We run contract cutting rooms inside other people's joinery shops. We build our own machines and our own technicians keep them going. I need a CNC routing and drilling centre for wood panels, about 20 a year. It takes sheets up to 3,800 x 1,500 mm and routs and drills over their whole face, mostly cutting one sheet into many small parts. A load can weigh 400 kg, and 150 mm thick stock has to pass under the head. Tools are our usual ISO 30 ones, up to 5 kg and 18,000 rpm. A job needs seven of them, changed without the operator. Shelf holes sit on the 32 mm grid, and I want several drilled at a stroke. Rapids should be at least 40 m/min. With 500 N on a 16 mm cutter, I'd like the tool to give no more than 0.1 mm.

The operator loads by hand over the long front edge, so nothing fixed can stand there, and people walk past while it runs. Work to EN ISO 19085-3. Moving parts included, it gets 7.5 x 4 m of floor and 2.7 m of height below the dust hose, and it must stay under 5 tonnes for our lifting gear. The control cabinet and other supply gear stand beside it. Each site has 400 V three-phase at 32 A, air at 6 bar and a 180 mm dust duct overhead. It's dusty, and it runs two shifts.

This is a mid-priced machine: spend where it cuts, save elsewhere. Wear parts should be things any trade supplier stocks. We have welding, sawing, sheet metal, turning, milling, grinding, painting and assembly in house. Outside we use the usual foundries, forges, moulders, extruders, gear cutters, heat treaters and board makers.

The designer's answer:

**What the cut and the floor ask for**

A force of 500 N on a 16 mm cutter is 500 x 0.008 = 4 N m. At 18,000 rpm that is 7.5 kW, so I buy a 7.5 kW air-cooled ISO 30 spindle.

The floor decides what moves. A table travelling under a fixed head sweeps at least 2 x 3.8 = 7.6 m, which is over the 7.5 m limit. So the sheet lies still and the head travels 4,000 mm along it, 1,650 across and 480 vertically.

**An arm from behind, not yet a portal**

A portal would be stiffer. Its front foot would carry cutting force, and it would need its own rack and servo, kept in step with the rear. I use a column behind the table and an arm reaching over it, with one drive.

The arm is a welded box, 320 wide at the top and 345 high, of 12 and 10 mm plate. With a second moment of about 1.4 x 10^8 mm4 it bends 500 x 1930³ / (3 x 210,000 x 1.4 x 10^8) = 0.04 mm sideways. Most of the give arises below it. The tool works up to 950 mm under the middle of the Y rails, which are 285 apart, so 500 N becomes 475 N m, a couple of 1.7 kN between the rails. It is a simpler machine, but too soft a one.

The head and carriage, about 270 kg by estimate, hang 1.7 m in front of the nearer X rail. That is 4.5 kN m, or 5.6 kN of lift at the far rail, 800 behind. The nearer rail carries this and the weight: 8.3 kN, or 4.1 kN a block, before the arm and column. Size 35 blocks are rated near 50 kN by catalogue, 12 times that; their life with arm, column and acceleration added is still to be worked out.

**Bed and table**

Three hollow-section beams carry the bed: 250 x 350 x 8 at the front, and two of 200 x 300 x 10 under the X rails. Castings would need large patterns for 20 machines a year, so bed, saddle, column and arm are welded in S235. They are stress relieved, and only then are the rail seats milled and ground. The seats are rows of short bars, so each fits the mill's travel.

Small nested parts would need clamps or suction pods re-set for every sheet. A flat table with suction through porous fibreboard needs neither. It has four zones of 950 mm, each with its own valve. At 0.5 bar and a friction of 0.3, 500 N needs 500 / (0.3 x 50,000) = 0.033 m², a part about 185 mm square. Smaller parts get lighter cuts.

Sixteen 50 x 150 x 5 ribs carry the decks. With half of the 400 kg in the middle of one rib, its 1,220 mm span sees 600 N m, about 10 MPa; S235 yields at 235.

**Driving three axes**

*X.* A 40 mm ball screw over 4.5 m would whirl below 400 rpm, and even with a 40 mm lead it has to turn at 1,125. So X runs on a rack. A 9 N m servo, a 16:1 reducer and a 24-tooth pinion of 240 mm a turn give 144 / 0.0382 = 3.8 kN, rated 3.1 kN after losses. The drive's 7.5 kN peak would put 286 N m on a reducer rated at 260. Its current has to be limited unless the supplier allows more for short peaks. Limited, X stops from full speed in up to 76 x 286 / 260 = 84 mm, but meets its buffers after 80, so that way must grow.

*Y.* The screw is only 1,955 long. It whirls between 1,700 and 2,000 rpm, depending on its root diameter, so a 40 mm lead is safe at 1,125 rpm and a 20 mm lead, at 2,250, is not. A 5 N m servo through a 24:60 belt gives 2π x 12.5 / 0.04 = 1.96 kN, rated 1.6 kN.

*Z.* A 10 mm lead and a 24:48 belt turn 3 N m into a rated 3.2 kN at 15 m/min. The motor's 4 N m brake holds 2π x 8 / 0.01 = 5 kN against a slide of about 70 kg. A 32 mm air cylinder takes off another 415 N. The brake acts through the belt: if that broke, the cylinder alone would not hold the slide's 690 N. So the screw needs a spring-applied brake of its own.

**Tools that ride with the head**

A magazine at the table's end would cost up to 4 m of travel each way, over 5 s. Mine hangs beside the spindle: a disc with eight forks on a short rail, drawn in by a 63 mm air cylinder. This sets the Z travel. The raised nose stands at 1,420, 8 mm above the stored pull studs, and must come down to 940 to reach the table at 840 with a 100 mm tool.

**Five drills at 32 mm**

Spindle gears of 32 teeth, module 1, have a pitch diameter equal to the hole pitch. Neighbours therefore mesh with each other, and one 56-tooth gear drives the middle spindle. Drills are right- and left-handed in turn. An electric cylinder feeds the unit 420 mm to any depth.

**Keeping people off without closing the front**

A fixed cabin would block loading. Instead a polycarbonate cage travels with the arm, on its own rail under the table's front edge, with foam contact bumpers at both sides. Their faces give 35 mm. I estimate that X stops in 27 mm from 420 mm/s, so that is its limit with people near. Full speed is released only when a fence and mats round the bed report clear. Stop buttons and a rope run along the front.

**What is made how**

At this volume nothing pays for a mould or die. Structure is sawn section and laser-cut plate; covers are folded sheet. Carriage, Z plate, housings and gear case are milled from 6061 aluminium, which keeps the arm's end light. The gears and drill spindles are hobbed and case hardened in 16MnCr5. Guides, screws, bearings, belts, cylinders, motors and the spindle are catalogue parts.

**One plug, two chains and a loop**

Power, signals, air and vacuum enter at one inlet on the rear beam. Leads for the head pass the X chain, rise inside the column, cross the arm in the Y chain and reach the spindle by a hanging loop. The head's valves sit on the dust hood, so one air line crosses the Y chain.

**Assembly and service**

Bed first, levelled, with rails and rack. Then table, saddle and X drive, with the mesh set by slots. The column and arm go on as one weldment, bolted and pinned. Y drive, carriage, Z slide, hood, magazine, boring unit and cage follow, and last the table is skimmed by the machine itself. Belts change once their guards are off and the motor plates slackened. For the Z belt the slide has to be propped first, because the motor's brake holds through that belt and the screw's own, not in the model yet, would then hold alone. The vacuum valves and the four front stops are screwed from above, so the board over them has to come up first.

**Check against the brief**

- Routing 3,800 x 1,500: met, with at least 80 mm over at the ends and 50 at the edges.
- Drilling the whole face: missed. The drills stand 486 to 614 left of the spindle, so the last 406 mm at the right end is out of reach, as are the last 4 mm at the back. Work is located at the left end, and the router can bore those holes. X must run 700 mm further right, where the cage also clears the front edge, and Y at least 4 further back.
- Several holes on the 32 mm grid: met, five at a stroke, but only in a row along the bed, and all five always go down together. Single holes fall to the router.
- Many small parts: not shown. One 100 mm square is held by 0.3 x 50,000 x 0.01 = 150 N at best, and open kerfs leak. Pump flow and the cut for each size have to be worked out, then tried.
- Open front edge: met for fixed parts above the table. The travelling cage never clears it fully: parked at the right it still covers the last 675 mm, so a full-length sheet has to be slid in from the left. Below the table, covers and stop buttons stand up to 65 mm out and the pedal's socket 117; the buyer has still to say whether they may.
- 400 kg and 150 mm stock: met, with 20 mm to spare: with everything raised, the lowest piece over the table is the drills' feed, 170 above it.
- Seven tools: eight places, but the change is still to be tested; ISO 30 and 18,000 rpm come with the bought spindle. With seven tools of 5 kg the magazine's plate sags by about 0.8 mm, and the forks' play is only 0.3. Rail and carrier give as well, so a thicker plate is no sure cure: the control must match Z's hand-over height to the load, as measured with the disc full and part full.
- 40 m/min: met at 45 in Y. X reaches 45 only while fence and mats are clear; with people walking past it is held to 25, so there it is missed. Z misses it too, at 15. A 24:36 belt and a 20 mm lead give 2,000 x 0.02 = 40, at 1.2 kN. The slide's free way to its buffers, now 5 mm, has to grow with that speed.
- 0.1 mm under 500 N: missed. I estimate 0.4 at full reach, a quarter of it in the 50 mm carriage; to be measured. The carriage alone uses up the 0.1, and the Z slide and guides take at least as much again, so all of these must be stiffer, and a driven front foot has to be worked out.
- Floor: met for the machine, 6.44 x 3.54 m of the 7.5 x 4 with X travel, 7.14 once lengthened. The fence and mats come on top and are not laid out yet: full speed needs both, and the back needs its fence at any speed. Height: met, 2.38 m of 2.7.
- Under 5 t: to be weighed, 4.2 t by estimate. The longer bed adds about 0.2, and the front foot, the stiffer head and the cage's longer sides come on top.
- Supply: the 180 mm duct is met, by a sleeve of 182 bore. Air is open: the spindle's tool release must work on what filter and hoses leave of the 6 bar, to be checked with its maker. Current is to be tested: 18 kW fits 22 kVA only above a power factor of 0.81, for which the drives' line chokes have to be worked out, and the vacuum pump needs a feed of its own.
- Wear parts from stock: met for guides, belts, bearings and seals; missed for ball screws, table boards, tool forks and drill gears, which are made or finished to drawing.
- EN ISO 19085-3: to be tested. The cage's sides end 80 mm in front of the table and have no curtains, so chips can fly sideways over it. Both must run on across the table, with curtains down to the work.
- Dust and two-shift life: to be tested, on the uncovered rear rails and rack first; before that, the life of guides, screws and gears must be calculated.
- Mid price: not costed; parts and hours must be priced before release.

**Next**

1. Draw these changes. The model that follows lacks them; all of them hold up its release.
2. Measure X's stop with its current limited, and lay out a fence that shuts the back at any speed.
3. Ask the buyer: will 25 m/min do while people pass, may covers, stop buttons and the pedal's socket stand out below the table's front edge, can sites feed the pump, and will stored spares cover the wear parts made to drawing?

design.py (build123d, millimetres) builds the pieces and their assembly, and ends with product, the parts list, where each made piece names the folder of its shop programs. Part 1 of 6:

FILE: design.py
"""CNC woodworking router: fixed vacuum table, travelling cantilever arm, ISO 30 spindle, disc magazine, boring unit and guard cage.

x runs along the bed from the table's right end, y across it from its front edge, z up from the floor.
"""

import math

from build123d import *


# ---------------------------------------------------------------- Travels
X_RANGE, Y_RANGE, Z_RANGE = (-3600, 400), (0, 1650), (-480, 0)
MAGAZINE_STROKE, BORING_STROKE, SHOE_STROKE, STOP_STROKE, LOCK_STROKE = 300, 420, 100, 50, 25
TRIP, HOME = 3, 35  # a limit switch meets its cam 3 beyond the range; the home switch meets the same cam 35 sooner
X_OVERRUN = 80  # free way from the range to the buffers: X needs 76 to stop from full speed; Y needs 37, and has 50
SPINDLE_X, SPINDLE_Y, NOSE_Z = -320, -100, 1420  # the head as parked; the head's pieces are measured from this point

# ---------------------------------------------------------------- Standard sizes
PITCH = {3: 0.5, 4: 0.7, 5: 0.8, 6: 1, 8: 1.25, 10: 1.5, 12: 1.75, 16: 2, 20: 2.5}
CLEAR = {3: 3.4, 4: 4.5, 5: 5.5, 6: 6.6, 8: 9, 10: 11, 12: 13.5, 16: 17.5}  # ISO 273 medium
SINK = {5: 10, 6: 11, 8: 15, 10: 18}  # counterbores for ISO 4762 heads
CAP, BUTTON, FLAT, HEX, GRUB = "ISO4762", "ISO7380", "ISO10642", "ISO4017", "ISO4026"
CAP_HEAD = {3: (5.5, 2.5), 4: (7, 3), 5: (8.5, 4), 6: (10, 5), 8: (13, 6), 10: (16, 8), 12: (18, 10), 16: (24, 14)}  # head, key
BUTTON_HEAD = {5: (9.5, 2.75, 3), 6: (10.5, 3.3, 4), 8: (14, 4.4, 5)}  # head, height, key
KEY = {14: (5, 5, 3), 17: (5, 5, 3), 19: (6, 6, 3.5), 24: (8, 7, 4), 25: (8, 7, 4), 32: (10, 8, 5)}  # DIN 6885: width, height, depth in the shaft
KEY_PLAY, K5 = 0.03, 0.01  # K5: oversize of a journal that a bearing is pressed on
WASHER = {8: (8.4, 16, 1.6), 10: (10.5, 20, 2), 12: (13, 24, 2.5)}  # ISO 7089
WIDE_WASHER = (5.3, 15, 1)  # ISO 7093
BUFFER = {20: (20, 6, 18), 80: (60, 12, 35)}  # buffers: height, stud and its length
CLIP_D, CLIP_RISE, CLIP_SCREW, CLIP_T = 20, 12.3, 17, 1.6  # cable clip: bundle, its height and its distance from the screw; both legs
RAIL = {  # ISO 12090 profile rails: width, height, waist, hole pitch, screw, counterbore and its depth
    25: (23, 22, 16.6, 60, 6, 11, 9),
    30: (28, 26, 20.5, 80, 8, 14, 12),
    35: (34, 29, 25, 80, 8, 14, 12),
}
BLOCK = {  # their blocks: height over the rail's seat, gap, width, length, steel length, hole square, thread depth
    25: (40, 5.5, 48, 84, 58, 35, 8),
    30: (45, 6, 60, 97.4, 70, 40, 10),
    35: (55, 7.5, 70, 112.4, 80, 50, 12),
}
# Bed, saddle, column and arm are stress relieved after welding; then their seats are milled, and those of the rails ground.
SEAT_W, SEAT_T, SHOULDER = 60, 19.5, 4  # rail seats, and the datum shoulder that the rail is pushed against
X_SEAT_L, FRONT_SEAT_L, RACK_SEAT_L, Y_SEAT_L, SEAT_GAP = 880, 960, 750, 720, 2  # each seat is a row of bars that fit the mill's travel

# ---------------------------------------------------------------- Bed
BEAM_Z = 195  # underside of all beams
FRONT_BEAM, FRONT_X, FRONT_Y = (250, 350, 8), (-4800, 20), 105  # width, height, wall
RAIL_BEAM, RAIL_BEAM_X, RAIL_BEAM_Y = (200, 300, 10), (-4940, 440), (1630, 2370)
FRONT_TOP, RAIL_BEAM_TOP = BEAM_Z + FRONT_BEAM[1], BEAM_Z + RAIL_BEAM[1]
CROSS, CROSS_X = (100, 200, 8), [-90 - 740 * k for k in range(7)]
CROSS_Z = BEAM_Z + RAIL_BEAM[1] / 2
BEARER, BEARER_Y = (100, 100, 6), 1360  # carries the back of the table
CAP_T = 8
LEG, LEG_X, LEG_Y = (100, 100, 8), (-535, -1745, -3450, -4450), (60, *RAIL_BEAM_Y)
FOOT, FOOT_Z, FOOT_SCREWS = (200, 120, 20), 10, [(-75, 0), (75, 0)]
ANCHOR_D, ANCHOR_V = 18, 85  # behind the leg, for an M16 floor anchor
X_RAIL_L, X_RAIL_X, X_RAIL_Y = 6 * X_SEAT_L, -2250, (1600, 2400)
X_RAIL_Z = RAIL_BEAM_TOP + SEAT_T
FRONT_RAIL_L, FRONT_RAIL_X, FRONT_RAIL_Y = 5 * FRONT_SEAT_L, -2380, 40
FRONT_RAIL_Z = FRONT_TOP + SEAT_T
RACK_L, RACK_SIDE, RACK_PITCH, RACK_HOLES, RACK_X, RACK_Y = 1500, 29, 10, 10, -1930, 2314  # y of its screws
RACK_BACK = 10  # from the screws to the rack's back
RACK_MODULE, PINION_TEETH = RACK_PITCH / math.pi, 24
PINION_Y = RACK_Y + RACK_BACK - RACK_SIDE + RACK_MODULE - RACK_MODULE * PINION_TEETH / 2
X_POST, X_POST_H, X_POST_Y, X_BUFFER, X_BUFFER_H = 80, 130, 1680, 80, 85  # end stops
CAM, CAM_SCREWS, X_CAM_Y = (60, 14, 12), [(-18, 0), (18, 0)], 1695
CAM_LEAD = TRIP + CAM[0] / 2
COVER_Y, COVER_H, COVER_T, COVER_END = -62, 325, 2, -255
COVER_L, END_COVER_L, COVER_ROWS = 1690, 1165, (48, 285)
COVER_RIB = (20, 270, FRONT_Y - FRONT_BEAM[0] / 2 - COVER_Y - COVER_T)
CHIP_T, CHIP_LINE = 1.5, [(2.75, 303), (2.75, 328), (64, 368)]
NAME_PLATE, BED_PLATE_AT, CAGE_PLATE_AT = (485, 135, 1.5), (-537, 300), (555, 753)
PEDAL_BOX, PEDAL_BOX_AT = (110, 114, 55), (-310, 169)
PEDAL_SCREWS = [(-38, 46), (38, 46)]
X_TRAY, X_TRAY_X, X_TRAY_Z, X_TRAY_SCREWS = (2250, 220, 80, 3), (-4450, -2199), 230, [150 + 650 * k for k in range(4)]  # length, width, height, sheet
BED_BACK = RAIL_BEAM_Y[1] + RAIL_BEAM[0] / 2
INLET, INLET_X, INLET_Z, INLET_SCREWS = (200, 150, 210), -4640, 292, (170, 120)  # the connector that the cabinet plugs into
BED_EARTH, COLUMN_EARTH = (-4500, 400), (-110, 420)  # on bare spots of the outer beam and the column's back
X_CHAIN_U, X_CHAIN_W, X_DRIVER_U, X_CHAIN_BACK = 50, 190, 100, 410  # the chain's ends, on the tray and on the saddle, and how far its loop stands out

# ---------------------------------------------------------------- Table
TABLE_L, TABLE_W, TABLE_Z = 3800, 1500, 840
BOARD_T, DECK_T, RIB = 25, 10, (50, 150, 5)
DECK_Z = TABLE_Z - BOARD_T - DECK_T
RIB_Z = DECK_Z - RIB[1]
ZONE = TABLE_L / 4  # four vacuum zones; the board is eight panels, to fit the router's table
ZONE_X = [-ZONE * (k + 0.5) for k in range(4)]
ZONE_RIBS = [ZONE * (k - 1.5) / 4 for k in range(4)]
RIB_X = [x + u for x in ZONE_X for u in ZONE_RIBS]
RIB_L = TABLE_W - 2 * RIB[0]
PAD, PAD_V = 50, BEARER_Y - TABLE_W / 2
BOARD_ROWS = (60, 670)  # screws, from the table's centre line
GROOVE, GROOVE_L, GROOVE_ROWS, SPINE_W = (14, 6), 820, (150, 300, 450, 600), 40  # vacuum grooves under the board
PORT_D, VALVE_SCREWS, VALVE_SEAL, SEAL_DEPTH = 50, 70, (59, 3), 2.3
SEAL, SEAL_GROOVE, SEAL_RING = 6, (8, 4.2), (880, 1260, 20)  # a sponge cord round each zone, squeezed 30%
SKIRT_SCREWS, SKIRT_DOWELS, SKIRT_V = (-380, 0, 380), (-120, 120), (TABLE_W - RIB[0]) / 2  # hold and locate each deck
STOP_AT, STOP_D, STOP_SCREWS, STOP_BODY, STOP_TIP = (-ZONE / 4, -660), 20, 36, (52, 120), 17  # pop-up stops; drawn back, they lie 18 under the table's face
END_STOP_Y, END_STOP_SCREWS = (140, 340), [(-18, -25), (18, -25)]  # the work's datum in x is the left end, where spindle and drills both reach
GAUGE_AT, PLUG_X, PLUG_Z = (-3248, 735), [-530 - 1010 * k for k in range(4)], 720
PROBE_Y, PROBE_Z = 120, 748  # tool length sensor
ROPE_BOX, ROPE_IN, ROPE_Z, ROPE_OUT, ROPE_SCREWS = (100, 44, 38), 72, 695, 18, [(-38, 0), (38, 0)]  # an emergency stop rope along the front, with a switch and button at each end
ROPE_X = (ROPE_IN - TABLE_L, -ROPE_IN)

# ---------------------------------------------------------------- Saddle, column and arm
SADDLE, SADDLE_X, SADDLE_Y = (920, 910, 30), -650, sum(X_RAIL_Y) / 2
REBATE = 5  # depth of the milled seats under the saddle and the column's foot
SADDLE_Z = X_RAIL_Z + BLOCK[35][0] - REBATE
SADDLE_TOP = SADDLE_Z + SADDLE[2]
X_BLOCKS = (800, X_RAIL_Y[1] - X_RAIL_Y[0])
BLOCK_EDGES = (BLOCK[35][2] / 2 - X_BLOCKS[1] / 2, X_BLOCKS[1] / 2 - BLOCK[35][2] / 2 - 2)  # the front blocks lie against their rebate's edge
SADDLE_RIB, SADDLE_RIB_V = (900, 120, 20), (-340, 350)
X_LIMITS = (250, 300)
X_SENSORS = [(u, X_CAM_Y - SADDLE_Y) for u in (*X_LIMITS, X_LIMITS[1] + HOME)]
X_CAM_X = [SADDLE_X + u + end + side * (CAM_LEAD + k * (CAM[0] + 1)) for u, end, side in zip(X_LIMITS, X_RANGE, (-1, 1)) for k in (0, 1)]  # two in a row cover the overrun
X_POST_X = [SADDLE_X + end + side * (SADDLE[0] / 2 + X_OVERRUN + BUFFER[X_BUFFER][0] + X_POST / 2) for end, side in zip(X_RANGE, (-1, 1))]
OILER_AT = (197.5, RACK_Y - 16 - SADDLE_Y)  # over the rack's teeth
X_DRIVE_X = -330
DRIVE_PLATE, DRIVE_SLOTS, REDUCER_NECK, REDUCER_SCREWS = (220, 136, 20), (184, 80), 90, 92
X_RATIO = 16
PAN_L, PAN_T, PAN_LINE, PAN_FLAPS, PAN_SCREWS = 110, 2, [(-82, -1), (-52, -1), (-52, -57), (30, -57)], (-8, 70, 51), [(-35, -68), (35, -68)]  # the pinion's guard
COLUMN_X, COLUMN_W, COLUMN_Y, COLUMN_D, COLUMN_TOP, WALL = -710, 350, 1830, 450, 1985, 12
COLUMN_FOOT, COLUMN_FOOT_Y, COLUMN_PAD, COLUMN_PAD_U = (490, 630, 30), 2005, (70, 10), (-210, 210)
COLUMN_Z = SADDLE_TOP + COLUMN_PAD[1] - REBATE + COLUMN_FOOT[2]
COLUMN_BOLTS = [(u, v) for u in COLUMN_PAD_U for v in (-275, -92, 92, 275)]
COLUMN_DOWELS = list(zip(COLUMN_PAD_U, (-185, 185)))
DUCT_D, ARM_DUCT_D, OUTLET_D, ARM_DUCT, ARM_OUTLET = 140, 60, 25, (-125, 210), (-190, 235)  # cable ways through column and arm
CARRIAGE_T, CARRIAGE_WEB, Z_PLATE_T, SPINDLE_W = 50, 25, 40, 120  # the Y blocks are sunk into the carriage, down to its web
Z_PLATE_X = SPINDLE_X - SPINDLE_W / 2 - Z_PLATE_T
CARRIAGE_FACE = Z_PLATE_X - BLOCK[25][0]
CARRIAGE_X, WEB_X = CARRIAGE_FACE - CARRIAGE_T, CARRIAGE_FACE - CARRIAGE_WEB
ARM_X = WEB_X - BLOCK[30][0] - SEAT_T  # the arm's right face
ARM_W, ARM_H, ARM_Z, ARM_Y, ARM_SOLE, ARM_SLOPE, BELLY_T = 320, 345, 1620, -400, 127, 60, 10
ARM_L, ARM_TOP = COLUMN_Y - ARM_Y, ARM_Z + ARM_H
Y_RAIL_L, Y_RAIL_Y, Y_RAIL_Z = 3 * Y_SEAT_L, 735, (1650, 1935)
Y_LIMITS, Y_CAM_Z = (168, 195), 1750
Y_CAM_Y = [SPINDLE_Y + u + end + side * CAM_LEAD for u, end, side in zip(Y_LIMITS, Y_RANGE, (-1, 1))]
Y_TRAY, Y_TRAY_X, Y_TRAY_Y, Y_TRAY_SCREWS = (2070, 88, 35, 2), -574, -380, (60, 650, 1240, 1780)
Y_CHAIN_Y, Y_CHAIN_W, Y_CHAIN_BACK = 1660, 78, 345

# ---------------------------------------------------------------- Y and Z drives
Y_SCREW_X, Y_SCREW_H, Y_SCREW_Y, Y_SCREW_L = -700, 65, 1665, 1955  # height over the arm; y of the fixed shoulder
Y_SCREW_Z = ARM_TOP + Y_SCREW_H
Y_HOUSING, Y_HOUSING_BOLTS, HOUSING_PAD = (160, 110, 45), 130, (40, 15)  # height over the arm, with the pad
Y_NUT_U, Y_BUFFER = -40, (52, 72, 50)  # the nut meets a ring buffer at each end
SCREW_COVER_Y, SCREW_COVER_T, SCREW_COVER_FIX, SCREW_COVER_PITCH = (-280, 1640), 2, -113, 480
SCREW_COVER_LINE = [(-125, 1), (-100, 1), (-78, 122), (78, 122)]  # from the screw's axis, on the arm
Y_COVER_SCREWS, Y_PLATE_SCREWS = 62, (94, 76)
Y_LEAD, Z_LEAD, Y_NUT_T, FLOAT, SHIM = 40, 10, 60, 0.5, 1  # the shim is picked so that the cover clamps the fixed bearings
Y_NUT_HOLES = [(46.5 * math.cos(math.radians(a)), 46.5 * math.sin(math.radians(a))) for a in (30, 150, 210, 330)]
Z_NUT_HOLES = [(25.5 * math.cos(math.radians(a)), 25.5 * math.sin(math.radians(a))) for a in (0, 45, 135, 180, 225, 315)]
Z_SCREW_OUT, Z_SCREW_L = 30, 655  # from the carriage's face
Z_SCREW_X = CARRIAGE_FACE + Z_SCREW_OUT
BELT_PITCH, MOTOR_TEETH, PULLEY_OUT, PULLEY_HUB = 5, 24, 14, 12
Y_TEETH, Y_BELT_TEETH, Y_BELT_W, Y_BELT_C = 60, 100, 25, 142.1
Z_TEETH, Z_BELT_TEETH, Z_BELT_W, Z_BELT_C, Z_BELT_SKEW = 48, 112, 15, 189.04, 8
Z_MOTOR_AT = (Z_BELT_C * math.sin(math.radians(Z_BELT_SKEW)), Z_BELT_C * math.cos(math.radians(Z_BELT_SKEW)))
MOTOR_PLATE_T, SLOT_PLAY = 10, 6
X_SERVO = (142, 230, 130, 165, 10, 24, 50)  # flange, length, spigot, bolt circle, screw, shaft, shaft length
Y_SERVO = (105, 190, 95, 115, 8, 19, 56)
Z_SERVO = (105, 225, 95, 115, 8, 19, 46)
GUARD, GUARD_SCREWS = (116, 54, 256, 1.5), (146, (135, 230))  # width, height, length, sheet

# ---------------------------------------------------------------- Carriage and Z slide: u across from the spindle, v up from its nose
CARRIAGE_U, CARRIAGE_V = (-170, 245), (-40, 840)
Y_BLOCKS = [(u, z - NOSE_Z) for u in (-120, 150) for z in Y_RAIL_Z]
BLOCK_POCKET, RAIL_GROOVE = (62, 64, 10), (36, 8)  # reach past the block's middle, width and corner; width and depth
Z_RAIL_L, Z_RAIL_U, Z_RAIL_V = 840, (-85, 85), 400
Z_PLATE_W, Z_PLATE_V, CHANNEL = 224, (125, 815), (90, 20)
Z_BLOCKS = [(u, v) for u in Z_RAIL_U for v in (555, 765)]
CHEEK, CHEEK_V, CHEEK_SCREWS, CHEEK_CLIP = (650, 20, 80), 460, 100, (81, 365)  # two ribs against the cut's side force; pitch of their screws
SPINDLE_SCREWS = [(u, v) for u in (-30, 30) for v in (160, 280, 400)]
Z_NUT, Z_NUT_V, Z_NUT_SCREWS = (84, 57, 60), 750, [(u, v) for u in (-33, 33) for v in (700, 720)]
Z_FOOT, Z_FOOT_SCREWS = (84, 57, 40), [(-32, 155), (32, 155)]
Z_HEAD_T, Z_HEAD_SCREWS, Z_COVER_SCREWS = 40, (-85, -45, -5, 35), (40, 60)
Z_MOTOR_SCREWS = [(u, v) for u in (-36, 55) for v in (66, 94)]
Z_GUARD_U, Z_GUARD_V = 12, -44
Y_NUT_SCREWS = [(Y_NUT_U + u, v) for u in (-16, 16) for v in (610, 645)]
Y_SENSORS = [(u, Y_CAM_Z - NOSE_Z) for u in (*Y_LIMITS, Y_LIMITS[1] + HOME)]
Z_CAM_U, Z_CAM_V = 53, 650
Z_SENSORS = [(Z_CAM_U, Z_CAM_V + v) for v in (Z_RANGE[0] - CAM_LEAD, CAM_LEAD, CAM_LEAD - HOME)]
SENSOR_L, SENSOR_GAP = 100, 3
DRIVER_SCREWS = [(-18, 800), (18, 800)]
BALANCE_X, BALANCE_U, BALANCE_V, BALANCE_T = -146, 134, 380, 40
BALANCE_SCREWS, LUG_SCREWS, LUG_V, ARM_CLIP_X = (370, 415, 460), (230, 275, 320), 340, -360

# ---------------------------------------------------------------- Dust hood, shoe and hose
HOOD_W, HOOD_D, HOOD_H, HOOD_T, HOOD_Y, HOOD_Z = 260, 210, 390, 2, -325, 1690
SHOULDER_H, NECK, COLLAR_D, COLLAR_L = 90, 184, 176, 118
COLLAR_Z = HOOD_Z + HOOD_H + SHOULDER_H + 0.4 + HOOD_T
HOOD_BAR, HOOD_SCREWS = (40, 6, 380), (300, 400, 620)
TUBE_D, TUBE_L, TUBE_HOLE = 150, 780, 170  # telescopes into the hood, through a soft lip that gives 7 each way
SHOE_W, SHOE_V, SHOE_R, SHOE_T, BRUSH_H = 216, (-312, 115), 40, 5, 105
BRUSH_SCREWS = [(u, v) for u in (-100, 100) for v in (-260, -40, 60)]
BRUSH_BAY = 24  # radius of the bay that the next tool of the magazine enters
GUIDES, GUIDE_D, GUIDE_L = [(85, -80), (85, 80)], 16, 720
BUSH, BUSH_FLANGE, BUSH_SINK, BUSH_SCREWS = (28, 70), (48, 6), (7.5, 4.1), 38 / math.sqrt(2)  # long flanged ball bush, size 16
LIFT_AT, LIFT_V, LIFT_T, LIFT_SCREWS = (123, 0), 630, 25, (-33, 0, 33)
HOSE_D, HOSE_RIB, HOSE_PITCH, HOSE_CUFF = 183, 2.5, 24, 45
HOSE_WAY = [(HOSE_CUFF, 0), (120, 111), (555, 0), (225, -88), (1700, -20), (40, 0)]  # straights (length, 0) and bends (radius, degrees)
BOX, BOX_AT, BOX_PLATE_T = (215, 130, 62), (-213, 1788), 6
BOX_SCREWS, LID_SCREWS, BOARD_SCREWS = (195, 60), (199, 114), (150, 80)
ISLAND, ISLAND_AT, ISLAND_SCREWS = (278, 66, 50), (-211, 1684), [(-127, 0), (127, 0)]
PCB = (160, 90, 2)

# ---------------------------------------------------------------- Tool magazine
POCKETS, POCKET_R, GAUGE_Z = 8, 190, 1340
DISC_X = SPINDLE_X + POCKET_R + MAGAZINE_STROKE
CARRIER, CARRIER_X, CARRIER_Y, CARRIER_Z = (80, 100, 4), (-595, 300), -470, 1415
CARRIER_TOP = CARRIER_Z + CARRIER[1] / 2
ROOT_U, ROOT_V, ROOT_T, ROOT_SCREWS = (-170, -65), (-40, 170), 15, [(u, v) for u in (-150, -110) for v in (-20, 150)]
STRUT = (70, 70, 5)
AIR_GAUGE_AT, CHEEK_HOLE = (-440, 1400), (35, 20)
MAG_RAIL_L, MAG_RAIL_X, MAG_SEAT, MAG_BLOCK_X = 540, 25, (40, 9.5), (-40, 80)  # blocks from the disc's axis
SLIDE_Z, SLIDE_T = CARRIER_TOP + MAG_SEAT[1] + BLOCK[25][0], 20
CYLINDER_X, CYLINDER_Z, CYLINDER_L, CYLINDER_SCREWS = -520, 1575, 421, 56.5  # ISO 15552, 63 bore
ROD_END = CYLINDER_X + CYLINDER_L + 37 + MAGAZINE_STROKE
PUSH_LUG, PUSH_LUG_X = (25, 60, 70), 415
HUB_D, HUB_H, HUB_SCREWS = 96, 50, [(40, 0), (0, 40), (-40, 0), (0, -40)]
DISC_R, DISC_T, DISC_Z, DISC_SCREWS = 155, 12, 1313.5, [(25, 0), (0, 25), (-25, 0), (0, -25)]
FORK_T, FORK_BEVEL, FORK_SCREWS = 7.5, 1.5, [(122, 0), (142, 0)]  # 0.3 a side in the holder's groove
HAND_OVER = DISC_Z + DISC_T + FORK_T / 2 + 11.05 - NOSE_Z  # Z at which the middle of that groove meets the fork
LOCK_R, LOCK_TURN, LOCK_BUSH, LOCK_SCREWS, LOCK_BARREL = 130, -67.5, (12, 18, 12), 46, (50, 173)  # a pin locks the disc at each pocket
INDEX_SCREWS = 72
LID_R, LID_LEFT, LID_T, SKIRT, SKIRT_ANGLE = 235, -65, 2, 92, 60

# ---------------------------------------------------------------- Boring unit
BORING_X, BORING_U, BORING_Z = -870, -10, 1460  # motor axis; top of the gear case's lid
HANGER, HANGER_V, HANGER_SCREWS = (100, 60, 8), (-410, 190), [(u, v) for u in (-25, 25) for v in (-10, 120)]
FEED_L, FEED_H, FEED_SCREWS = HANGER_V[1] - HANGER_V[0], 90, (50, 575)
KNEE, KNEE_STEP = (100, 110, 120), (80, 68)
KNEE_X = CARRIAGE_X - HANGER[1] - FEED_H
KNEE_SCREWS, KNEE_BOLTS = [(u, v) for u in (-18, 18) for v in (20, 100)], [(u, v) for u in (122, 158) for v in (-40, 40)]
CASE_U, CASE_W, CASE_H, CASE_LID = (-105, 185), 200, 75, 20
GEAR_ROOM, GEAR_ROOM_R, GEAR_ROOM_V = (184, 112, 55), 16, -13
CASE_SCREWS, CASE_DOWELS = [(u, v) for u in (-90, 90) for v in (-85, 85)], [(-68, 85), (68, -85)]
DOWEL_SLOT, DOWEL_SLOT_DEPTH, DOWEL_SLOT_LEAD = (8, 6.04), 12, 0.5  # under the lid, for the dowel that is far from the spindles
BORING_BOLTS = [(82.5, 0), (0, 82.5), (-82.5, 0), (0, -82.5)]  # IEC 90 B5
BORING_PITCH, BORING_TEETH, DRIVE_TEETH, GEAR_W, GEAR_HUB, BACKLASH = 32, 32, 56, 16, 44, 0.06  # module 1
BORING_ROW = [(BORING_PITCH * (k - 2), -(BORING_TEETH + DRIVE_TEETH) / 2) for k in range(5)]
BORING_NOSE, GEAR_Z = 1300, 1410
DRILL_GUARD, DRILL_GUARD_SCREWS = (206, 96, 103), (194, 60)  # a brush round the drills
NIPPLE_AT = (-70, -25)  # the gears run in semi-fluid grease

# ---------------------------------------------------------------- Cage
PROFILE, SLOT, SLOT_DEPTH, LIP, CORE, CORE_THREAD, KEY_HOLE = 40, 8, 12, 4.5, 6.8, 24, 7  # 40 x 40 profile with 8 mm slots
CAGE_X, CAGE_Y, CAGE_Z, CAGE_H, WING = (-1020, 870), -850, 570, 1200, 770
CAGE_MID, BAR_L, WING_BAR_L = sum(CAGE_X) / 2, CAGE_X[1] - CAGE_X[0] - 2 * PROFILE, WING - 2 * PROFILE
BAR_Z = (590, 630, 962, 1372, 1750)
WING_BAR_Z, WING_SCREWS = (610, 1352, 1730), (-200, 200)
PANE_T, MESH_T, PANE_LAP, MESH_HOLE, MESH_PITCH = 6, 1, 8, 14, 22
BUMPER_W, BUMPER_TOE, BUMPER_KNEE, BUMPER_FOOT, BUMPER_H, BUMPER_T, BUMPER_Z = 55, 222, 210, 52, 1205, 3, 565
STRUT_X, STRUT_TUBE, STRUT_PAD, STRUT_END, STRUT_SCREWS = (-900, -560), (50, 50, 4), (76, 165, 20), (120, 80, 10), (-44, 44)
CAGE_BEAM, CAGE_BEAM_Y, BRACKET_T = (80, 80, 4), -135, 10  # lies on both struts and carries the right wing
STAY_X, STAY_FLANGE, STAY_BOLTS, STAY_BAR_X, STAY_SCREWS, BRACE_ANGLE = -650, (140, 110, 12), (104, 72), (-770, 50), (-740, -560, -330, 20), 35

# ---------------------------------------------------------------- Modelling aids
ORIGIN, FLIP = [(0, 0)], Rot(180, 0, 0)
STANDING, HANGING = (Align.CENTER, Align.CENTER, Align.MIN), (Align.CENTER, Align.CENTER, Align.MAX)
LEFT, RIGHT, FRONT, BACK, UP, DOWN = (-1, 0, 0), (1, 0, 0), (0, -1, 0), (0, 1, 0), (0, 0, 1), (0, 0, -1)


def frame(at, normal, along):
    return Location(Plane(at, x_dir=along, z_dir=normal))


def on_x(x, y, z):
    """A plate's place: its sketch in y and z, its thickness toward +x."""
    return frame((x, y, z), RIGHT, BACK)


def on_y(x, y, z):
    """A plate's place: its sketch in x and z, its thickness toward -y."""
    return frame((x, y, z), FRONT, RIGHT)


def over(points, z=0):
    return [Pos(x, y, z) for x, y in points]


def under(points, z=0):
    return [Pos(x, y, z) * FLIP for x, y in points]


def facing(normal, points):
    return [Location(Plane(p, z_dir=normal)) for p in points]


def each(places, spots):
    return [place * spot for place in places for spot in spots]


def square(a, b=None, about=ORIGIN):
    """The corners of a rectangle round each of some points."""
    return [(x + i * a / 2, y + j * (b or a) / 2) for x, y in about for i in (-1, 1) for j in (-1, 1)]


def shifted(points, dx, dy):
    return [(x + dx, y + dy) for x, y in points]


def row(length, pitch):
    """Holes along a rail, half a pitch from each end."""
    return [(pitch * (k + 0.5) - length / 2, 0) for k in range(round(length / pitch))]


def holes(spots, d, depth=None):
    with Locations(*spots):
        Hole(d / 2, depth)


def sunk_holes(spots, screw, sink, depth=None):
    with Locations(*spots):
        CounterBoreHole(CLEAR[screw] / 2, SINK[screw] / 2, sink, depth)


def brick(xs, ys, zs, mode=Mode.ADD):
    with Locations((xs[0], ys[0], zs[0])):
        Box(xs[1] - xs[0], ys[1] - ys[0], zs[1] - zs[0], align=Align.MIN, mode=mode)


def round_bar(d, z0, z1, at=(0, 0), mode=Mode.ADD):
    with Locations((*at, z0)):
        Cylinder(d / 2, z1 - z0, align=STANDING, mode=mode)


def lead_in(spots, d, size=0.5):
    """Chamfers the mouth of a bore."""
    with Locations(*spots):
        Cone(d / 2 - size, d / 2 + size, 2 * size, align=HANGING, mode=Mode.SUBTRACT)


def outline(*points, r=0):
    """Corners are rounded to r, or to the radius that follows their x and y."""
    with BuildSketch() as sketch:
        Polygon(*[point[:2] for point in points], align=None)
        for x, y, *own in points:
            if own or r:
                fillet(sketch.vertices().sort_by_distance((x, y, 0))[0], own[0] if own else r)
    return sketch.sketch


def rectangle(xs, ys, r=0):
    return outline((xs[0], ys[0]), (xs[1], ys[0]), (xs[1], ys[1]), (xs[0], ys[1]), r=r)


def both(size):
    return -size / 2, size / 2


def plate(sketch, t):
    extrude(sketch, t, dir=UP)


def turned(*points):
    """Revolves (radius, z) points about z."""
    revolve(Plane.XZ * outline(*points), Axis.Z)


def solid_of(line):
    """Revolves a line that rises along z, and closes both its ends."""
    turned((0, line[0][1]), *line, (0, line[-1][1]))


def hollow(w, h, wall):
    """EN 10219 hollow section across x."""
    with BuildSketch(Plane.YZ) as sketch:
        RectangleRounded(w, h, 2 * wall)
        RectangleRounded(w - 2 * wall, h - 2 * wall, wall, mode=Mode.SUBTRACT)
    return sketch.sketch


def folded(line, t, r):
    """Section of a sheet whose middle follows the line, bent to an inside radius r."""
    points = [Vector(*p) for p in line]
    ways = [(b - a).normalized() for a, b in zip(points, points[1:])]
    normals = [Vector(-w.Y, w.X) for w in ways]
    sides = [n * t / 2 for n in (normals[0], *((m + n) / (1 + m.dot(n)) for m, n in zip(normals, normals[1:])), normals[-1])]
    with BuildSketch() as sketch:
        Polygon(*[p - s for p, s in zip(points, sides)], *[p + s for p, s in zip(points, sides)][::-1], align=None)
        for p, s, a, b in zip(points[1:], sides[1:], ways, ways[1:]):
            inward = s * math.copysign(1, a.cross(b).Z)
            fillet(sketch.vertices().sort_by_distance(p + inward)[0], r)
            fillet(sketch.vertices().sort_by_distance(p - inward)[0], r + t)
    return sketch.sketch


def end_flaps(length, level, flaps, t):
    """Folds a flap from each end of a section's level leg; flaps: their middle, width and rise."""
    middle, width, rise = flaps
    for z, way in ((0, -1), (length, 1)):
        line = [(z - 5 * way, level), (z + 1.5 * t * way, level), (z + 1.5 * t * way, level + rise)]
        extrude(Plane.ZY.offset(-middle) * folded(line, t, t), width / 2, dir=RIGHT, both=True)


def polar(r, radians):
    return r * math.cos(radians), r * math.sin(radians)


def involute(module, teeth, backlash):
    """A 20 degree spur gear with a tooth on +x."""
    pitch, angle = module * teeth / 2, math.radians(20)
    base, root, tip = pitch * math.cos(angle), pitch - 1.25 * module, pitch + module

    def half(r):
        a = math.acos(min(base / r, 1))
        return (math.pi * module / 2 - backlash) / (2 * pitch) + math.tan(angle) - angle - math.tan(a) + a

    radii = [root, (root + 2 * pitch) / 3, pitch, (pitch + tip) / 2, tip]
    with BuildSketch() as sketch:
        with BuildLine():
            for k in range(teeth):
                at, step = 2 * math.pi * k / teeth, 2 * math.pi / teeth
                for side in (-1, 1):
                    flank = [polar(r, at + side * half(r)) for r in radii]
                    ThreePointArc(*flank[:3])
                    ThreePointArc(*flank[2:])
                Line(polar(tip, at - half(tip)), polar(tip, at + half(tip)))
                Line(polar(root, at + half(root)), polar(root, at + step - half(root)))
        make_face()
    return sketch.sketch


def key_top(d):
    return d / 2 - KEY[d][2] + KEY[d][1]


def key_place(d, z):
    """A key on the +x side of a shaft along z."""
    return Pos(d / 2 - KEY[d][2], 0, z) * Rot(0, 90, 0)


def key_seat(d, z, length):
    with BuildSketch(Plane(key_place(d, z))) as seat:
        SlotOverall(length, KEY[d][0])
    extrude(seat.sketch, d, mode=Mode.SUBTRACT)


def keyed_bore(d, zs, grub=None, grub_z=0):
    """H7 bore with its keyway toward +x, and a tapped hole for a set screw on the key."""
    round_bar(d, *zs, mode=Mode.SUBTRACT)
    brick((0, key_top(d) + 0.3), both(KEY[d][0] + KEY_PLAY), zs, Mode.SUBTRACT)
    if grub:
        with Locations(key_place(d, grub_z)):
            Cylinder(grub / 2, 3 * d, align=STANDING, mode=Mode.SUBTRACT)


def grub_place(d, z, length):
    return Pos(key_top(d) + length, 0, z) * Rot(0, 90, 0)


def rail_holes(size, length):
    return row(length, RAIL[size][3])


def block_holes(size, about=ORIGIN):
    return square(BLOCK[size][5], about=about)


def motor_holes(servo, about=ORIGIN):
    return square(servo[3] / math.sqrt(2), about=about)


# ---------------------------------------------------------------- Bed
def span(ends):
    return ends[1] - ends[0]


def make_front_beam():
    with BuildPart() as beam:
        extrude(hollow(*FRONT_BEAM), span(FRONT_X))
    return beam.part


def make_inner_beam():
    with BuildPart() as beam:
        extrude(hollow(*RAIL_BEAM), span(RAIL_BEAM_X))
        cams = [(x + u - RAIL_BEAM_X[0], X_CAM_Y - RAIL_BEAM_Y[0]) for x in X_CAM_X for u, _ in CAM_SCREWS]
        holes(over(cams, RAIL_BEAM[1] / 2), 5, 15)
    return beam.part


X_TRAY_V = 55
X_TRAY_HOLES = [(x + u, X_TRAY_Z + X_TRAY_V) for x in X_TRAY_X for u in X_TRAY_SCREWS]


def make_outer_beam():
    with BuildPart() as beam:
        extrude(hollow(*RAIL_BEAM), span(RAIL_BEAM_X))
        inlet = square(*INLET_SCREWS, about=[(INLET_X, INLET_Z)])
        holes(facing(BACK, [(x - RAIL_BEAM_X[0], RAIL_BEAM[0] / 2, z - CROSS_Z) for x, z in [*X_TRAY_HOLES, *inlet, BED_EARTH]]), 8, 15)
    return beam.part


def beam_cap(section):
    with BuildPart() as cap:
        plate(rectangle(both(section[0] - section[2]), both(section[1] - section[2]), 1.5 * section[2]), CAP_T)
        holes(over([(0, 30 - section[1] / 2)]), 14)  # vent
    return cap.part


def make_front_beam_cap():
    return beam_cap(FRONT_BEAM)


def make_rail_beam_cap():
    return beam_cap(RAIL_BEAM)


LONG_CROSS_Y = (FRONT_Y + FRONT_BEAM[0] / 2, RAIL_BEAM_Y[0] - RAIL_BEAM[0] / 2)
SHORT_CROSS_Y = (RAIL_BEAM_Y[0] + RAIL_BEAM[0] / 2, RAIL_BEAM_Y[1] - RAIL_BEAM[0] / 2)
LEG_L = BEAM_Z - FOOT_Z - FOOT[2]


def vented_tube(section, length):
    with BuildPart() as tube:
        extrude(hollow(*section), length)
        holes(facing(BACK, [(length / 2, section[0] / 2, 0)]), 7, 2 * section[2])
    return tube.part


def make_long_cross_member():
    return vented_tube(CROSS, span(LONG_CROSS_Y))


def make_short_cross_member():
    return vented_tube(CROSS, span(SHORT_CROSS_Y))


def make_leg():
    return vented_tube(LEG, LEG_L)


def make_table_bearer():
    with BuildPart() as tube:
        extrude(hollow(*BEARER), TABLE_L)
    return tube.part


def make_foot_plate():
    with BuildPart() as foot:
        plate(rectangle(both(FOOT[0]), (-FOOT[1] / 2, ANCHOR_V + 25), 8), FOOT[2])
        holes(over(FOOT_SCREWS), 20)
        holes(over([(0, ANCHOR_V)]), ANCHOR_D)
    return foot.part


def seat_bar(length, w, t, points, screw):
    with BuildPart() as bar:
        Box(length, w, t, align=STANDING)
        holes(over(points), screw)
    return bar.part


def datum_seat(length, w, pitch, edge):
    """Its shoulder runs from y = edge to the nearer side."""
    with BuildPart() as seat:
        add(seat_bar(length - SEAT_GAP, w, SEAT_T, row(length, pitch), 8))
        brick(both(length - SEAT_GAP), sorted((edge, math.copysign(w / 2, edge))), (SEAT_T, SEAT_T + SHOULDER))
    return seat.part


def make_x_rail_seat():
    return datum_seat(X_SEAT_L, SEAT_W, RAIL[35][3], -RAIL[35][0] / 2)


def make_front_rail_seat():
    return datum_seat(FRONT_SEAT_L, SEAT_W, RAIL[35][3], -RAIL[35][0] / 2)


def make_y_rail_seat():
    return datum_seat(Y_SEAT_L, SEAT_W - 10, RAIL[30][3], -RAIL[30][0] / 2)


def make_rack_seat():
    return datum_seat(RACK_SEAT_L, SEAT_W - 20, RACK_L / RACK_HOLES, RACK_BACK)


def make_magazine_rail_seat():
    return seat_bar(MAG_RAIL_L, *MAG_SEAT, rail_holes(25, MAG_RAIL_L), 6)


def make_table_pad():
    with BuildPart() as pad:
        Box(PAD, PAD, RIB_Z - FRONT_TOP, align=STANDING)
        holes(over(ORIGIN, RIB_Z - FRONT_TOP), 12, 35)
    return pad.part


def make_cover_rib():
    with BuildPart() as rib:
        Box(*COVER_RIB, align=HANGING)
        holes(over([(0, v) for v in both(span(COVER_ROWS))]), 6, 20)
    return rib.part


def make_x_stop_post():
    _, stud, length = BUFFER[X_BUFFER]
    with BuildPart() as post:
        Box(X_POST, X_POST, X_POST_H, align=STANDING)
        holes(facing(RIGHT, [(X_POST / 2, 0, X_BUFFER_H)]), stud, length + 6)
    return post.part


def make_switch_cam():
    with BuildPart() as cam:
        Box(*CAM, align=STANDING)
        sunk_holes(over(CAM_SCREWS, CAM[2]), 5, 6)
    return cam.part


COVER_LINE = [(39, COVER_T / 2), (COVER_T / 2, COVER_T / 2), (COVER_T / 2, COVER_H)]


def cover_screws(length):
    """(along, up) on a bed cover."""
    count = round(length / 560)
    return [(20 + (length - 40) * k / count, v) for k in range(count + 1) for v in COVER_ROWS]


def bed_cover(length, drilled=()):
    with BuildPart() as cover:
        plate(folded(COVER_LINE, COVER_T, COVER_T), length)
        holes(facing(LEFT, [(0, v, u) for u, v in cover_screws(length)]), 7, 5)
        if drilled:
            holes(facing(LEFT, [(0, v, u) for u, v in drilled]), CLEAR[5], 5)
    return cover.part


def make_bed_cover():
    return bed_cover(COVER_L)


def make_right_bed_cover():
    return bed_cover(COVER_L, shifted(PEDAL_SCREWS, PEDAL_BOX_AT[0] - COVER_END + COVER_L, PEDAL_BOX_AT[1] - BEAM_Z))


def make_left_bed_cover():
    return bed_cover(END_COVER_L)


def chip_strip(length):
    with BuildPart() as strip:
        plate(folded(CHIP_LINE, CHIP_T, CHIP_T), length)
    return strip.part


def make_chip_strip():
    return chip_strip(COVER_L)


def make_left_chip_strip():
    return chip_strip(END_COVER_L)


def make_name_plate():
    with BuildPart() as sign:
        plate(rectangle(both(NAME_PLATE[0]), both(NAME_PLATE[1]), 3), NAME_PLATE[2])
    return sign.part


def tray_line(size):
    _, w, h, t = size
    return [((t - w) / 2, h), ((t - w) / 2, t / 2), ((w - t) / 2, t / 2), ((w - t) / 2, h)]


def chain_screws(width):
    return [(0, -width / 2 + 14), (0, width / 2 - 39)]


def make_x_chain_tray():
    length, w, _, t = X_TRAY
    with BuildPart() as tray:
        plate(folded(tray_line(X_TRAY), t, t), length)
        holes(facing(LEFT, [(-w / 2, X_TRAY_V, x) for x in X_TRAY_SCREWS]), CLEAR[8], 5)
        holes(facing(FRONT, [(v, 0, X_CHAIN_U) for _, v in chain_screws(X_CHAIN_W)]), CLEAR[6], 5)
    return tray.part


# ---------------------------------------------------------------- Table
BOARD_SCREWS_AT, BOARD_SINK = [(u, v) for u in ZONE_RIBS for v in BOARD_ROWS], 13


def on_skirt(places):
    """Places along each deck, from the skirt's middle."""
    return [(x + u + TABLE_L / 2, 0) for x in ZONE_X for u in places]


def make_rear_skirt():
    with BuildPart() as skirt:
        extrude(hollow(*RIB), TABLE_L / 2, both=True)
        holes(over(on_skirt(SKIRT_SCREWS), RIB[1] / 2), 6, 8)
    return skirt.part


def make_front_skirt():
    with BuildPart() as skirt:
        add(make_rear_skirt())
        middle = RIB_Z + RIB[1] / 2
        holes(facing(FRONT, [(x + TABLE_L / 2, -RIB[0] / 2, PLUG_Z - middle) for x in PLUG_X]), 8, 8)  # threads for fixtures, shut by screws
        holes(facing(FRONT, [(GAUGE_AT[0] + TABLE_L / 2, -RIB[0] / 2, GAUGE_AT[1] - middle)]), 10, 8)
        holes(facing(BACK, [(GAUGE_AT[0] + TABLE_L / 2, RIB[0] / 2, GAUGE_AT[1] - middle)]), 14, 8)  # the gauge's hose
        holes(over(on_skirt(SKIRT_DOWELS), RIB[1] / 2), 8, 8)
        switches = [(x + TABLE_L / 2, ROPE_Z - middle) for x in ROPE_X]
        holes(facing(FRONT, [(x, 0, z) for x, z in switches]), 14)  # the rope switches' leads
        holes(facing(FRONT, [(x + u, -RIB[0] / 2, z) for x, z in switches for u, _ in ROPE_SCREWS]), 5, 8)
        holes(facing(FRONT, [(0, -RIB[0] / 2, ROPE_Z - middle)]), 6, 8)  # the rope's eye
    return skirt.part


def make_table_rib():
    with BuildPart() as rib:
        extrude(hollow(*RIB), RIB_L / 2, both=True)
        bolts = [(-PAD_V, 0), (PAD_V, 0)]
        holes(under(bolts, -RIB[1] / 2), CLEAR[12], 8)
        holes(over(bolts, RIB[1] / 2), 22, 8)  # way in for the bolt and its key
        holes(over([(side * v, 0) for side in (-1, 1) for v in BOARD_ROWS], RIB[1] / 2), 5, 8)
    return rib.part


STATION_SCREWS, PROBE_SCREWS = [(-22, -22), (22, 22)], [(-20, 0), (20, 0)]


def make_end_rib():
    """Both ends of the table: the right one carries the tool length sensor, the left one the two end stops."""
    with BuildPart() as rib:
        extrude(hollow(*RIB), RIB_L / 2, both=True)
        points = shifted(PROBE_SCREWS, PROBE_Y - TABLE_W / 2, PROBE_Z - RIB_Z - RIB[1] / 2)
        points += [point for y in END_STOP_Y for point in shifted(END_STOP_SCREWS, TABLE_W / 2 - y, RIB[1] / 2)]
        holes(facing(FRONT, [(u, -RIB[0] / 2, v) for u, v in points]), 5, 8)
    return rib.part


DECK_FIXINGS = [(u, side * SKIRT_V) for u in SKIRT_SCREWS for side in (-1, 1)]


def make_deck():
    with BuildPart() as deck:
        Box(ZONE - 0.5, TABLE_W, DECK_T, align=STANDING)
        holes(over([(u, side * v) for u, v in BOARD_SCREWS_AT for side in (-1, 1)]), CLEAR[5])
        holes(over(ORIGIN), PORT_D)
        holes(over([STOP_AT]), STOP_D + 2)
        holes(over([(u, -SKIRT_V) for u in SKIRT_DOWELS]), 8)
        with Locations(*over(square(VALVE_SCREWS) + square(STOP_SCREWS, about=[STOP_AT]) + DECK_FIXINGS, DECK_T)):
            CounterSinkHole(CLEAR[6] / 2, 6.8, counter_sink_angle=90)
    return deck.part


def seal_band(width):
    w, d, r = SEAL_RING
    with BuildSketch() as band:
        RectangleRounded(w + width, d + width, r + width / 2)
        RectangleRounded(w - width, d - width, r - width / 2, mode=Mode.SUBTRACT)
    return band.sketch


def make_rear_board():
    """Porous fibreboard with sealed edges; the grooves underneath spread the vacuum from the port at its inner edge."""
    with BuildPart() as board:
        brick(both(ZONE - 0.5), (0, TABLE_W / 2), (0, BOARD_T))
        with BuildSketch():
            with Locations(*[(0, v) for v in GROOVE_ROWS]):
                SlotOverall(GROOVE_L, GROOVE[0])
            with Locations((0, GROOVE_ROWS[-1] / 2 - SPINE_W / 2)):
                SlotCenterToCenter(GROOVE_ROWS[-1] + SPINE_W, SPINE_W, rotation=90)
        extrude(amount=GROOVE[1], mode=Mode.SUBTRACT)
        extrude(seal_band(SEAL_GROOVE[0]), SEAL_GROOVE[1], mode=Mode.SUBTRACT)
        with Locations(*over(BOARD_SCREWS_AT, BOARD_T)):
            CounterBoreHole(CLEAR[5] / 2, 8, BOARD_SINK)
    return board.part


def make_front_board():
    with BuildPart() as board:
        add(make_rear_board())
        holes(over([(-STOP_AT[0], -STOP_AT[1])]), STOP_D + 2)
    return board.part


# ---------------------------------------------------------------- Saddle and column
FOOT_AT = (COLUMN_X - SADDLE_X, COLUMN_FOOT_Y - SADDLE_Y)
DRIVE_AT = (X_DRIVE_X - SADDLE_X, PINION_Y - SADDLE_Y)
X_DRIVER_SCREWS, X_DRIVER_T = [(X_DRIVER_U + u, 420) for u in (-35, 35)], 8
SADDLE_HOLDS, FOOT_HOLDS = square(760, 260), square(200, 440)  # for the screws that hold the plates on the mill


def make_saddle():
    with BuildPart() as saddle:
        plate(rectangle(both(SADDLE[0]), both(SADDLE[1]), 12), SADDLE[2])
        for ys in ((-SADDLE[1] / 2, BLOCK_EDGES[0]), (BLOCK_EDGES[1], SADDLE[1] / 2)):
            brick(both(SADDLE[0]), ys, (0, REBATE), Mode.SUBTRACT)
        holes(over(block_holes(35, square(*X_BLOCKS))), CLEAR[8])
        holes(over(SADDLE_HOLDS), CLEAR[6])
        holes(over(shifted(COLUMN_BOLTS, *FOOT_AT)), 16)
        holes(over(shifted(COLUMN_DOWELS, *FOOT_AT)), 12)
        holes(over([DRIVE_AT]), REDUCER_NECK + 12)
        holes(over(square(*DRIVE_SLOTS, about=[DRIVE_AT]) + X_SENSORS + [OILER_AT]), 12)
        holes(over(X_DRIVER_SCREWS), 10)
        holes(over(shifted(PAN_SCREWS, *DRIVE_AT)), 6)
    return saddle.part


def make_saddle_rib():
    length, h, t = SADDLE_RIB
    with BuildPart() as rib:
        plate(outline((-length / 2, 0), (length / 2, 0), (length / 2, 30), (length / 4, h), (-length / 4, h), (-length / 2, 30)), t)
    return rib.part


def make_x_drive_plate():
    """Its slots set the mesh of pinion and rack."""
    with BuildPart() as mount:
        plate(rectangle(both(DRIVE_PLATE[0]), both(DRIVE_PLATE[1]), 6), DRIVE_PLATE[2])
        holes(over(ORIGIN), REDUCER_NECK)
        lead_in(over(ORIGIN, DRIVE_PLATE[2]), REDUCER_NECK)
        holes(over(square(REDUCER_SCREWS)), 10)
        with BuildSketch():
            with Locations(*square(*DRIVE_SLOTS)):
                SlotCenterToCenter(SLOT_PLAY, CLEAR[12], rotation=90)
        extrude(amount=DRIVE_PLATE[2], mode=Mode.SUBTRACT)
    return mount.part


def make_pinion_guard():
    with BuildPart() as guard:
        plate(folded(PAN_LINE, PAN_T, PAN_T), PAN_L)
        end_flaps(PAN_L, PAN_LINE[-1][1], PAN_FLAPS, PAN_T)
        holes(facing(BACK, [(v, 0, PAN_L / 2 + u) for u, v in PAN_SCREWS]), CLEAR[6], 5)
    return guard.part


X_CHAIN_V = BED_BACK + X_TRAY[1] / 2 - SADDLE_Y


def make_x_chain_driver():
    with BuildPart() as driver:
        plate(rectangle((X_DRIVER_U - 60, X_DRIVER_U + 60), (395, X_CHAIN_V + X_CHAIN_W / 2), 8), X_DRIVER_T)
        holes(over(X_DRIVER_SCREWS), CLEAR[10])
        holes(over(shifted(chain_screws(X_CHAIN_W), X_DRIVER_U, X_CHAIN_V)), 6)
    return driver.part


def make_column_pad():
    """Both pads are the same piece, the right one turned round."""
    u = COLUMN_PAD_U[0]
    with BuildPart() as pad:
        Box(COLUMN_PAD[0], COLUMN_FOOT[1], COLUMN_PAD[1], align=STANDING)
        holes(over([(0, y) for x, y in COLUMN_BOLTS if x == u]), CLEAR[16])
        holes(over([(0, y) for x, y in COLUMN_DOWELS if x == u]), 12)
    return pad.part


FOOT_EDGE = COLUMN_PAD_U[1] - COLUMN_PAD[0] / 2 - 2


def make_column_foot():
    with BuildPart() as foot:
        plate(rectangle(both(COLUMN_FOOT[0]), both(COLUMN_FOOT[1]), 12), COLUMN_FOOT[2])
        for xs in ((-COLUMN_FOOT[0] / 2, -FOOT_EDGE), (FOOT_EDGE, COLUMN_FOOT[0] / 2)):
            brick(xs, both(COLUMN_FOOT[1]), (0, REBATE), Mode.SUBTRACT)
        holes(over(COLUMN_BOLTS), CLEAR[16])
        holes(over(COLUMN_DOWELS), 12)
        holes(over(FOOT_HOLDS), CLEAR[6])
    return foot.part

COLUMN_H, COLUMN_IN, COLUMN_DOOR = COLUMN_TOP - COLUMN_Z, COLUMN_W - 2 * WALL, 220
COLUMN_STATION_V = 700


def make_column_side():
    with BuildPart() as side:
        plate(outline((-130, 0), (COLUMN_D + 10, 0), (COLUMN_D + 10, COLUMN_H), (-10, COLUMN_H), (-10, 260), (-130, 20)), WALL)
    return side.part


def make_column_front():
    with BuildPart() as wall:
        plate(rectangle(both(COLUMN_IN), (0, COLUMN_H)), WALL)
        holes(over(shifted([ARM_DUCT], ARM_X - COLUMN_X, ARM_Z - COLUMN_Z)), ARM_DUCT_D)
    return wall.part


def make_column_back():
    with BuildPart() as wall:
        plate(rectangle(both(COLUMN_IN), (0, COLUMN_H)), WALL)
        holes(over([(0, COLUMN_DOOR)]), DUCT_D)
        holes(over(shifted(STATION_SCREWS, 0, COLUMN_STATION_V)), 5)
        holes(over([COLUMN_EARTH]), 8)
    return wall.part


def make_column_web():
    with BuildPart() as web:
        Box(COLUMN_IN, COLUMN_D - 2 * WALL, WALL, align=STANDING)
        holes(over(ORIGIN), DUCT_D + 60)
    return web.part


def make_column_cap():
    with BuildPart() as cap:
        Box(COLUMN_W - WALL, COLUMN_D, WALL, align=STANDING)
        holes(over(ORIGIN), DUCT_D)
    return cap.part


# ---------------------------------------------------------------- Arm: sections are measured from its lower right corner
BELLY_RISE = ARM_H - WALL - BELLY_T / 2 - BELLY_T / 2 * math.cos(math.radians(ARM_SLOPE))
BELLY_LINE = [(-WALL, BELLY_T / 2), (-ARM_SOLE, BELLY_T / 2), (-ARM_SOLE - BELLY_RISE / math.tan(math.radians(ARM_SLOPE)), BELLY_T / 2 + BELLY_RISE)]
BELLY_R = 16
Y_TRAY_HOLES = [(-20, y) for y in Y_TRAY_SCREWS] + [(v, Y_CHAIN_Y - Y_TRAY_Y) for _, v in chain_screws(Y_CHAIN_W)]
Y_HOUSING_Y = (Y_SCREW_Y + Y_HOUSING[2] / 2, Y_SCREW_Y - Y_SCREW_L - Y_HOUSING[2] / 2)
SCREW_COVER_HOLES = [sum(SCREW_COVER_Y) / 2 + u for u, _ in row(span(SCREW_COVER_Y), SCREW_COVER_PITCH)]


def make_arm_face():
    with BuildPart() as face:
        plate(rectangle((0, ARM_L), (0, ARM_H - WALL)), WALL)
        holes(over([(y + u - ARM_Y, Y_CAM_Z - ARM_Z) for y in Y_CAM_Y for u, _ in CAM_SCREWS]), 5)
    return face.part


def make_arm_top():
    with BuildPart() as top:
        plate(rectangle((-ARM_W, 0), (-WALL, ARM_L)), WALL)  # it laps the end plate
        holes(over([(Y_SCREW_X + u - ARM_X, y - ARM_Y) for y in Y_HOUSING_Y for u in both(Y_HOUSING_BOLTS)]), 10)
        holes(over(shifted(Y_TRAY_HOLES, Y_TRAY_X - ARM_X, Y_TRAY_Y - ARM_Y)), 6)
        holes(over(shifted(AIR_SCREWS, AIR_AT[0] - ARM_X, AIR_AT[1] - ARM_Y)), 6)
        holes(over([(Y_SCREW_X + SCREW_COVER_FIX - ARM_X, y - ARM_Y) for y in SCREW_COVER_HOLES]), 6)
    return top.part


def make_arm_belly():
    with BuildPart() as belly:
        plate(folded(BELLY_LINE, BELLY_T, BELLY_R), ARM_L)
    return belly.part


def make_arm_web():
    slope = math.radians(ARM_SLOPE)
    sole = ARM_SOLE - (BELLY_T / 2 + 0.5) * math.tan(slope / 2)
    low, high = BELLY_T + 0.5, ARM_H - WALL
    with BuildPart() as web:
        plate(outline((-WALL, low), (-WALL, high), (-sole - (high - low) / math.tan(slope), high), (-sole - 12 * math.cos(slope), low + 12 * math.sin(slope)), (12 - sole, low)), WALL)
        holes(over([ARM_DUCT]), 130)
    return web.part


def make_arm_end():
    with BuildPart() as end:
        plate(outline((0, 0), (0, ARM_H - WALL), (-ARM_W, ARM_H - WALL), (-ARM_W, ARM_H - 18), (-ARM_SOLE - 3, 0)), WALL)
        holes(over(square(*STAY_BOLTS, about=[(STAY_X - ARM_X, BAR_Z[-1] - ARM_Z)])), 10)
        holes(over([ARM_OUTLET]), OUTLET_D)
    return end.part
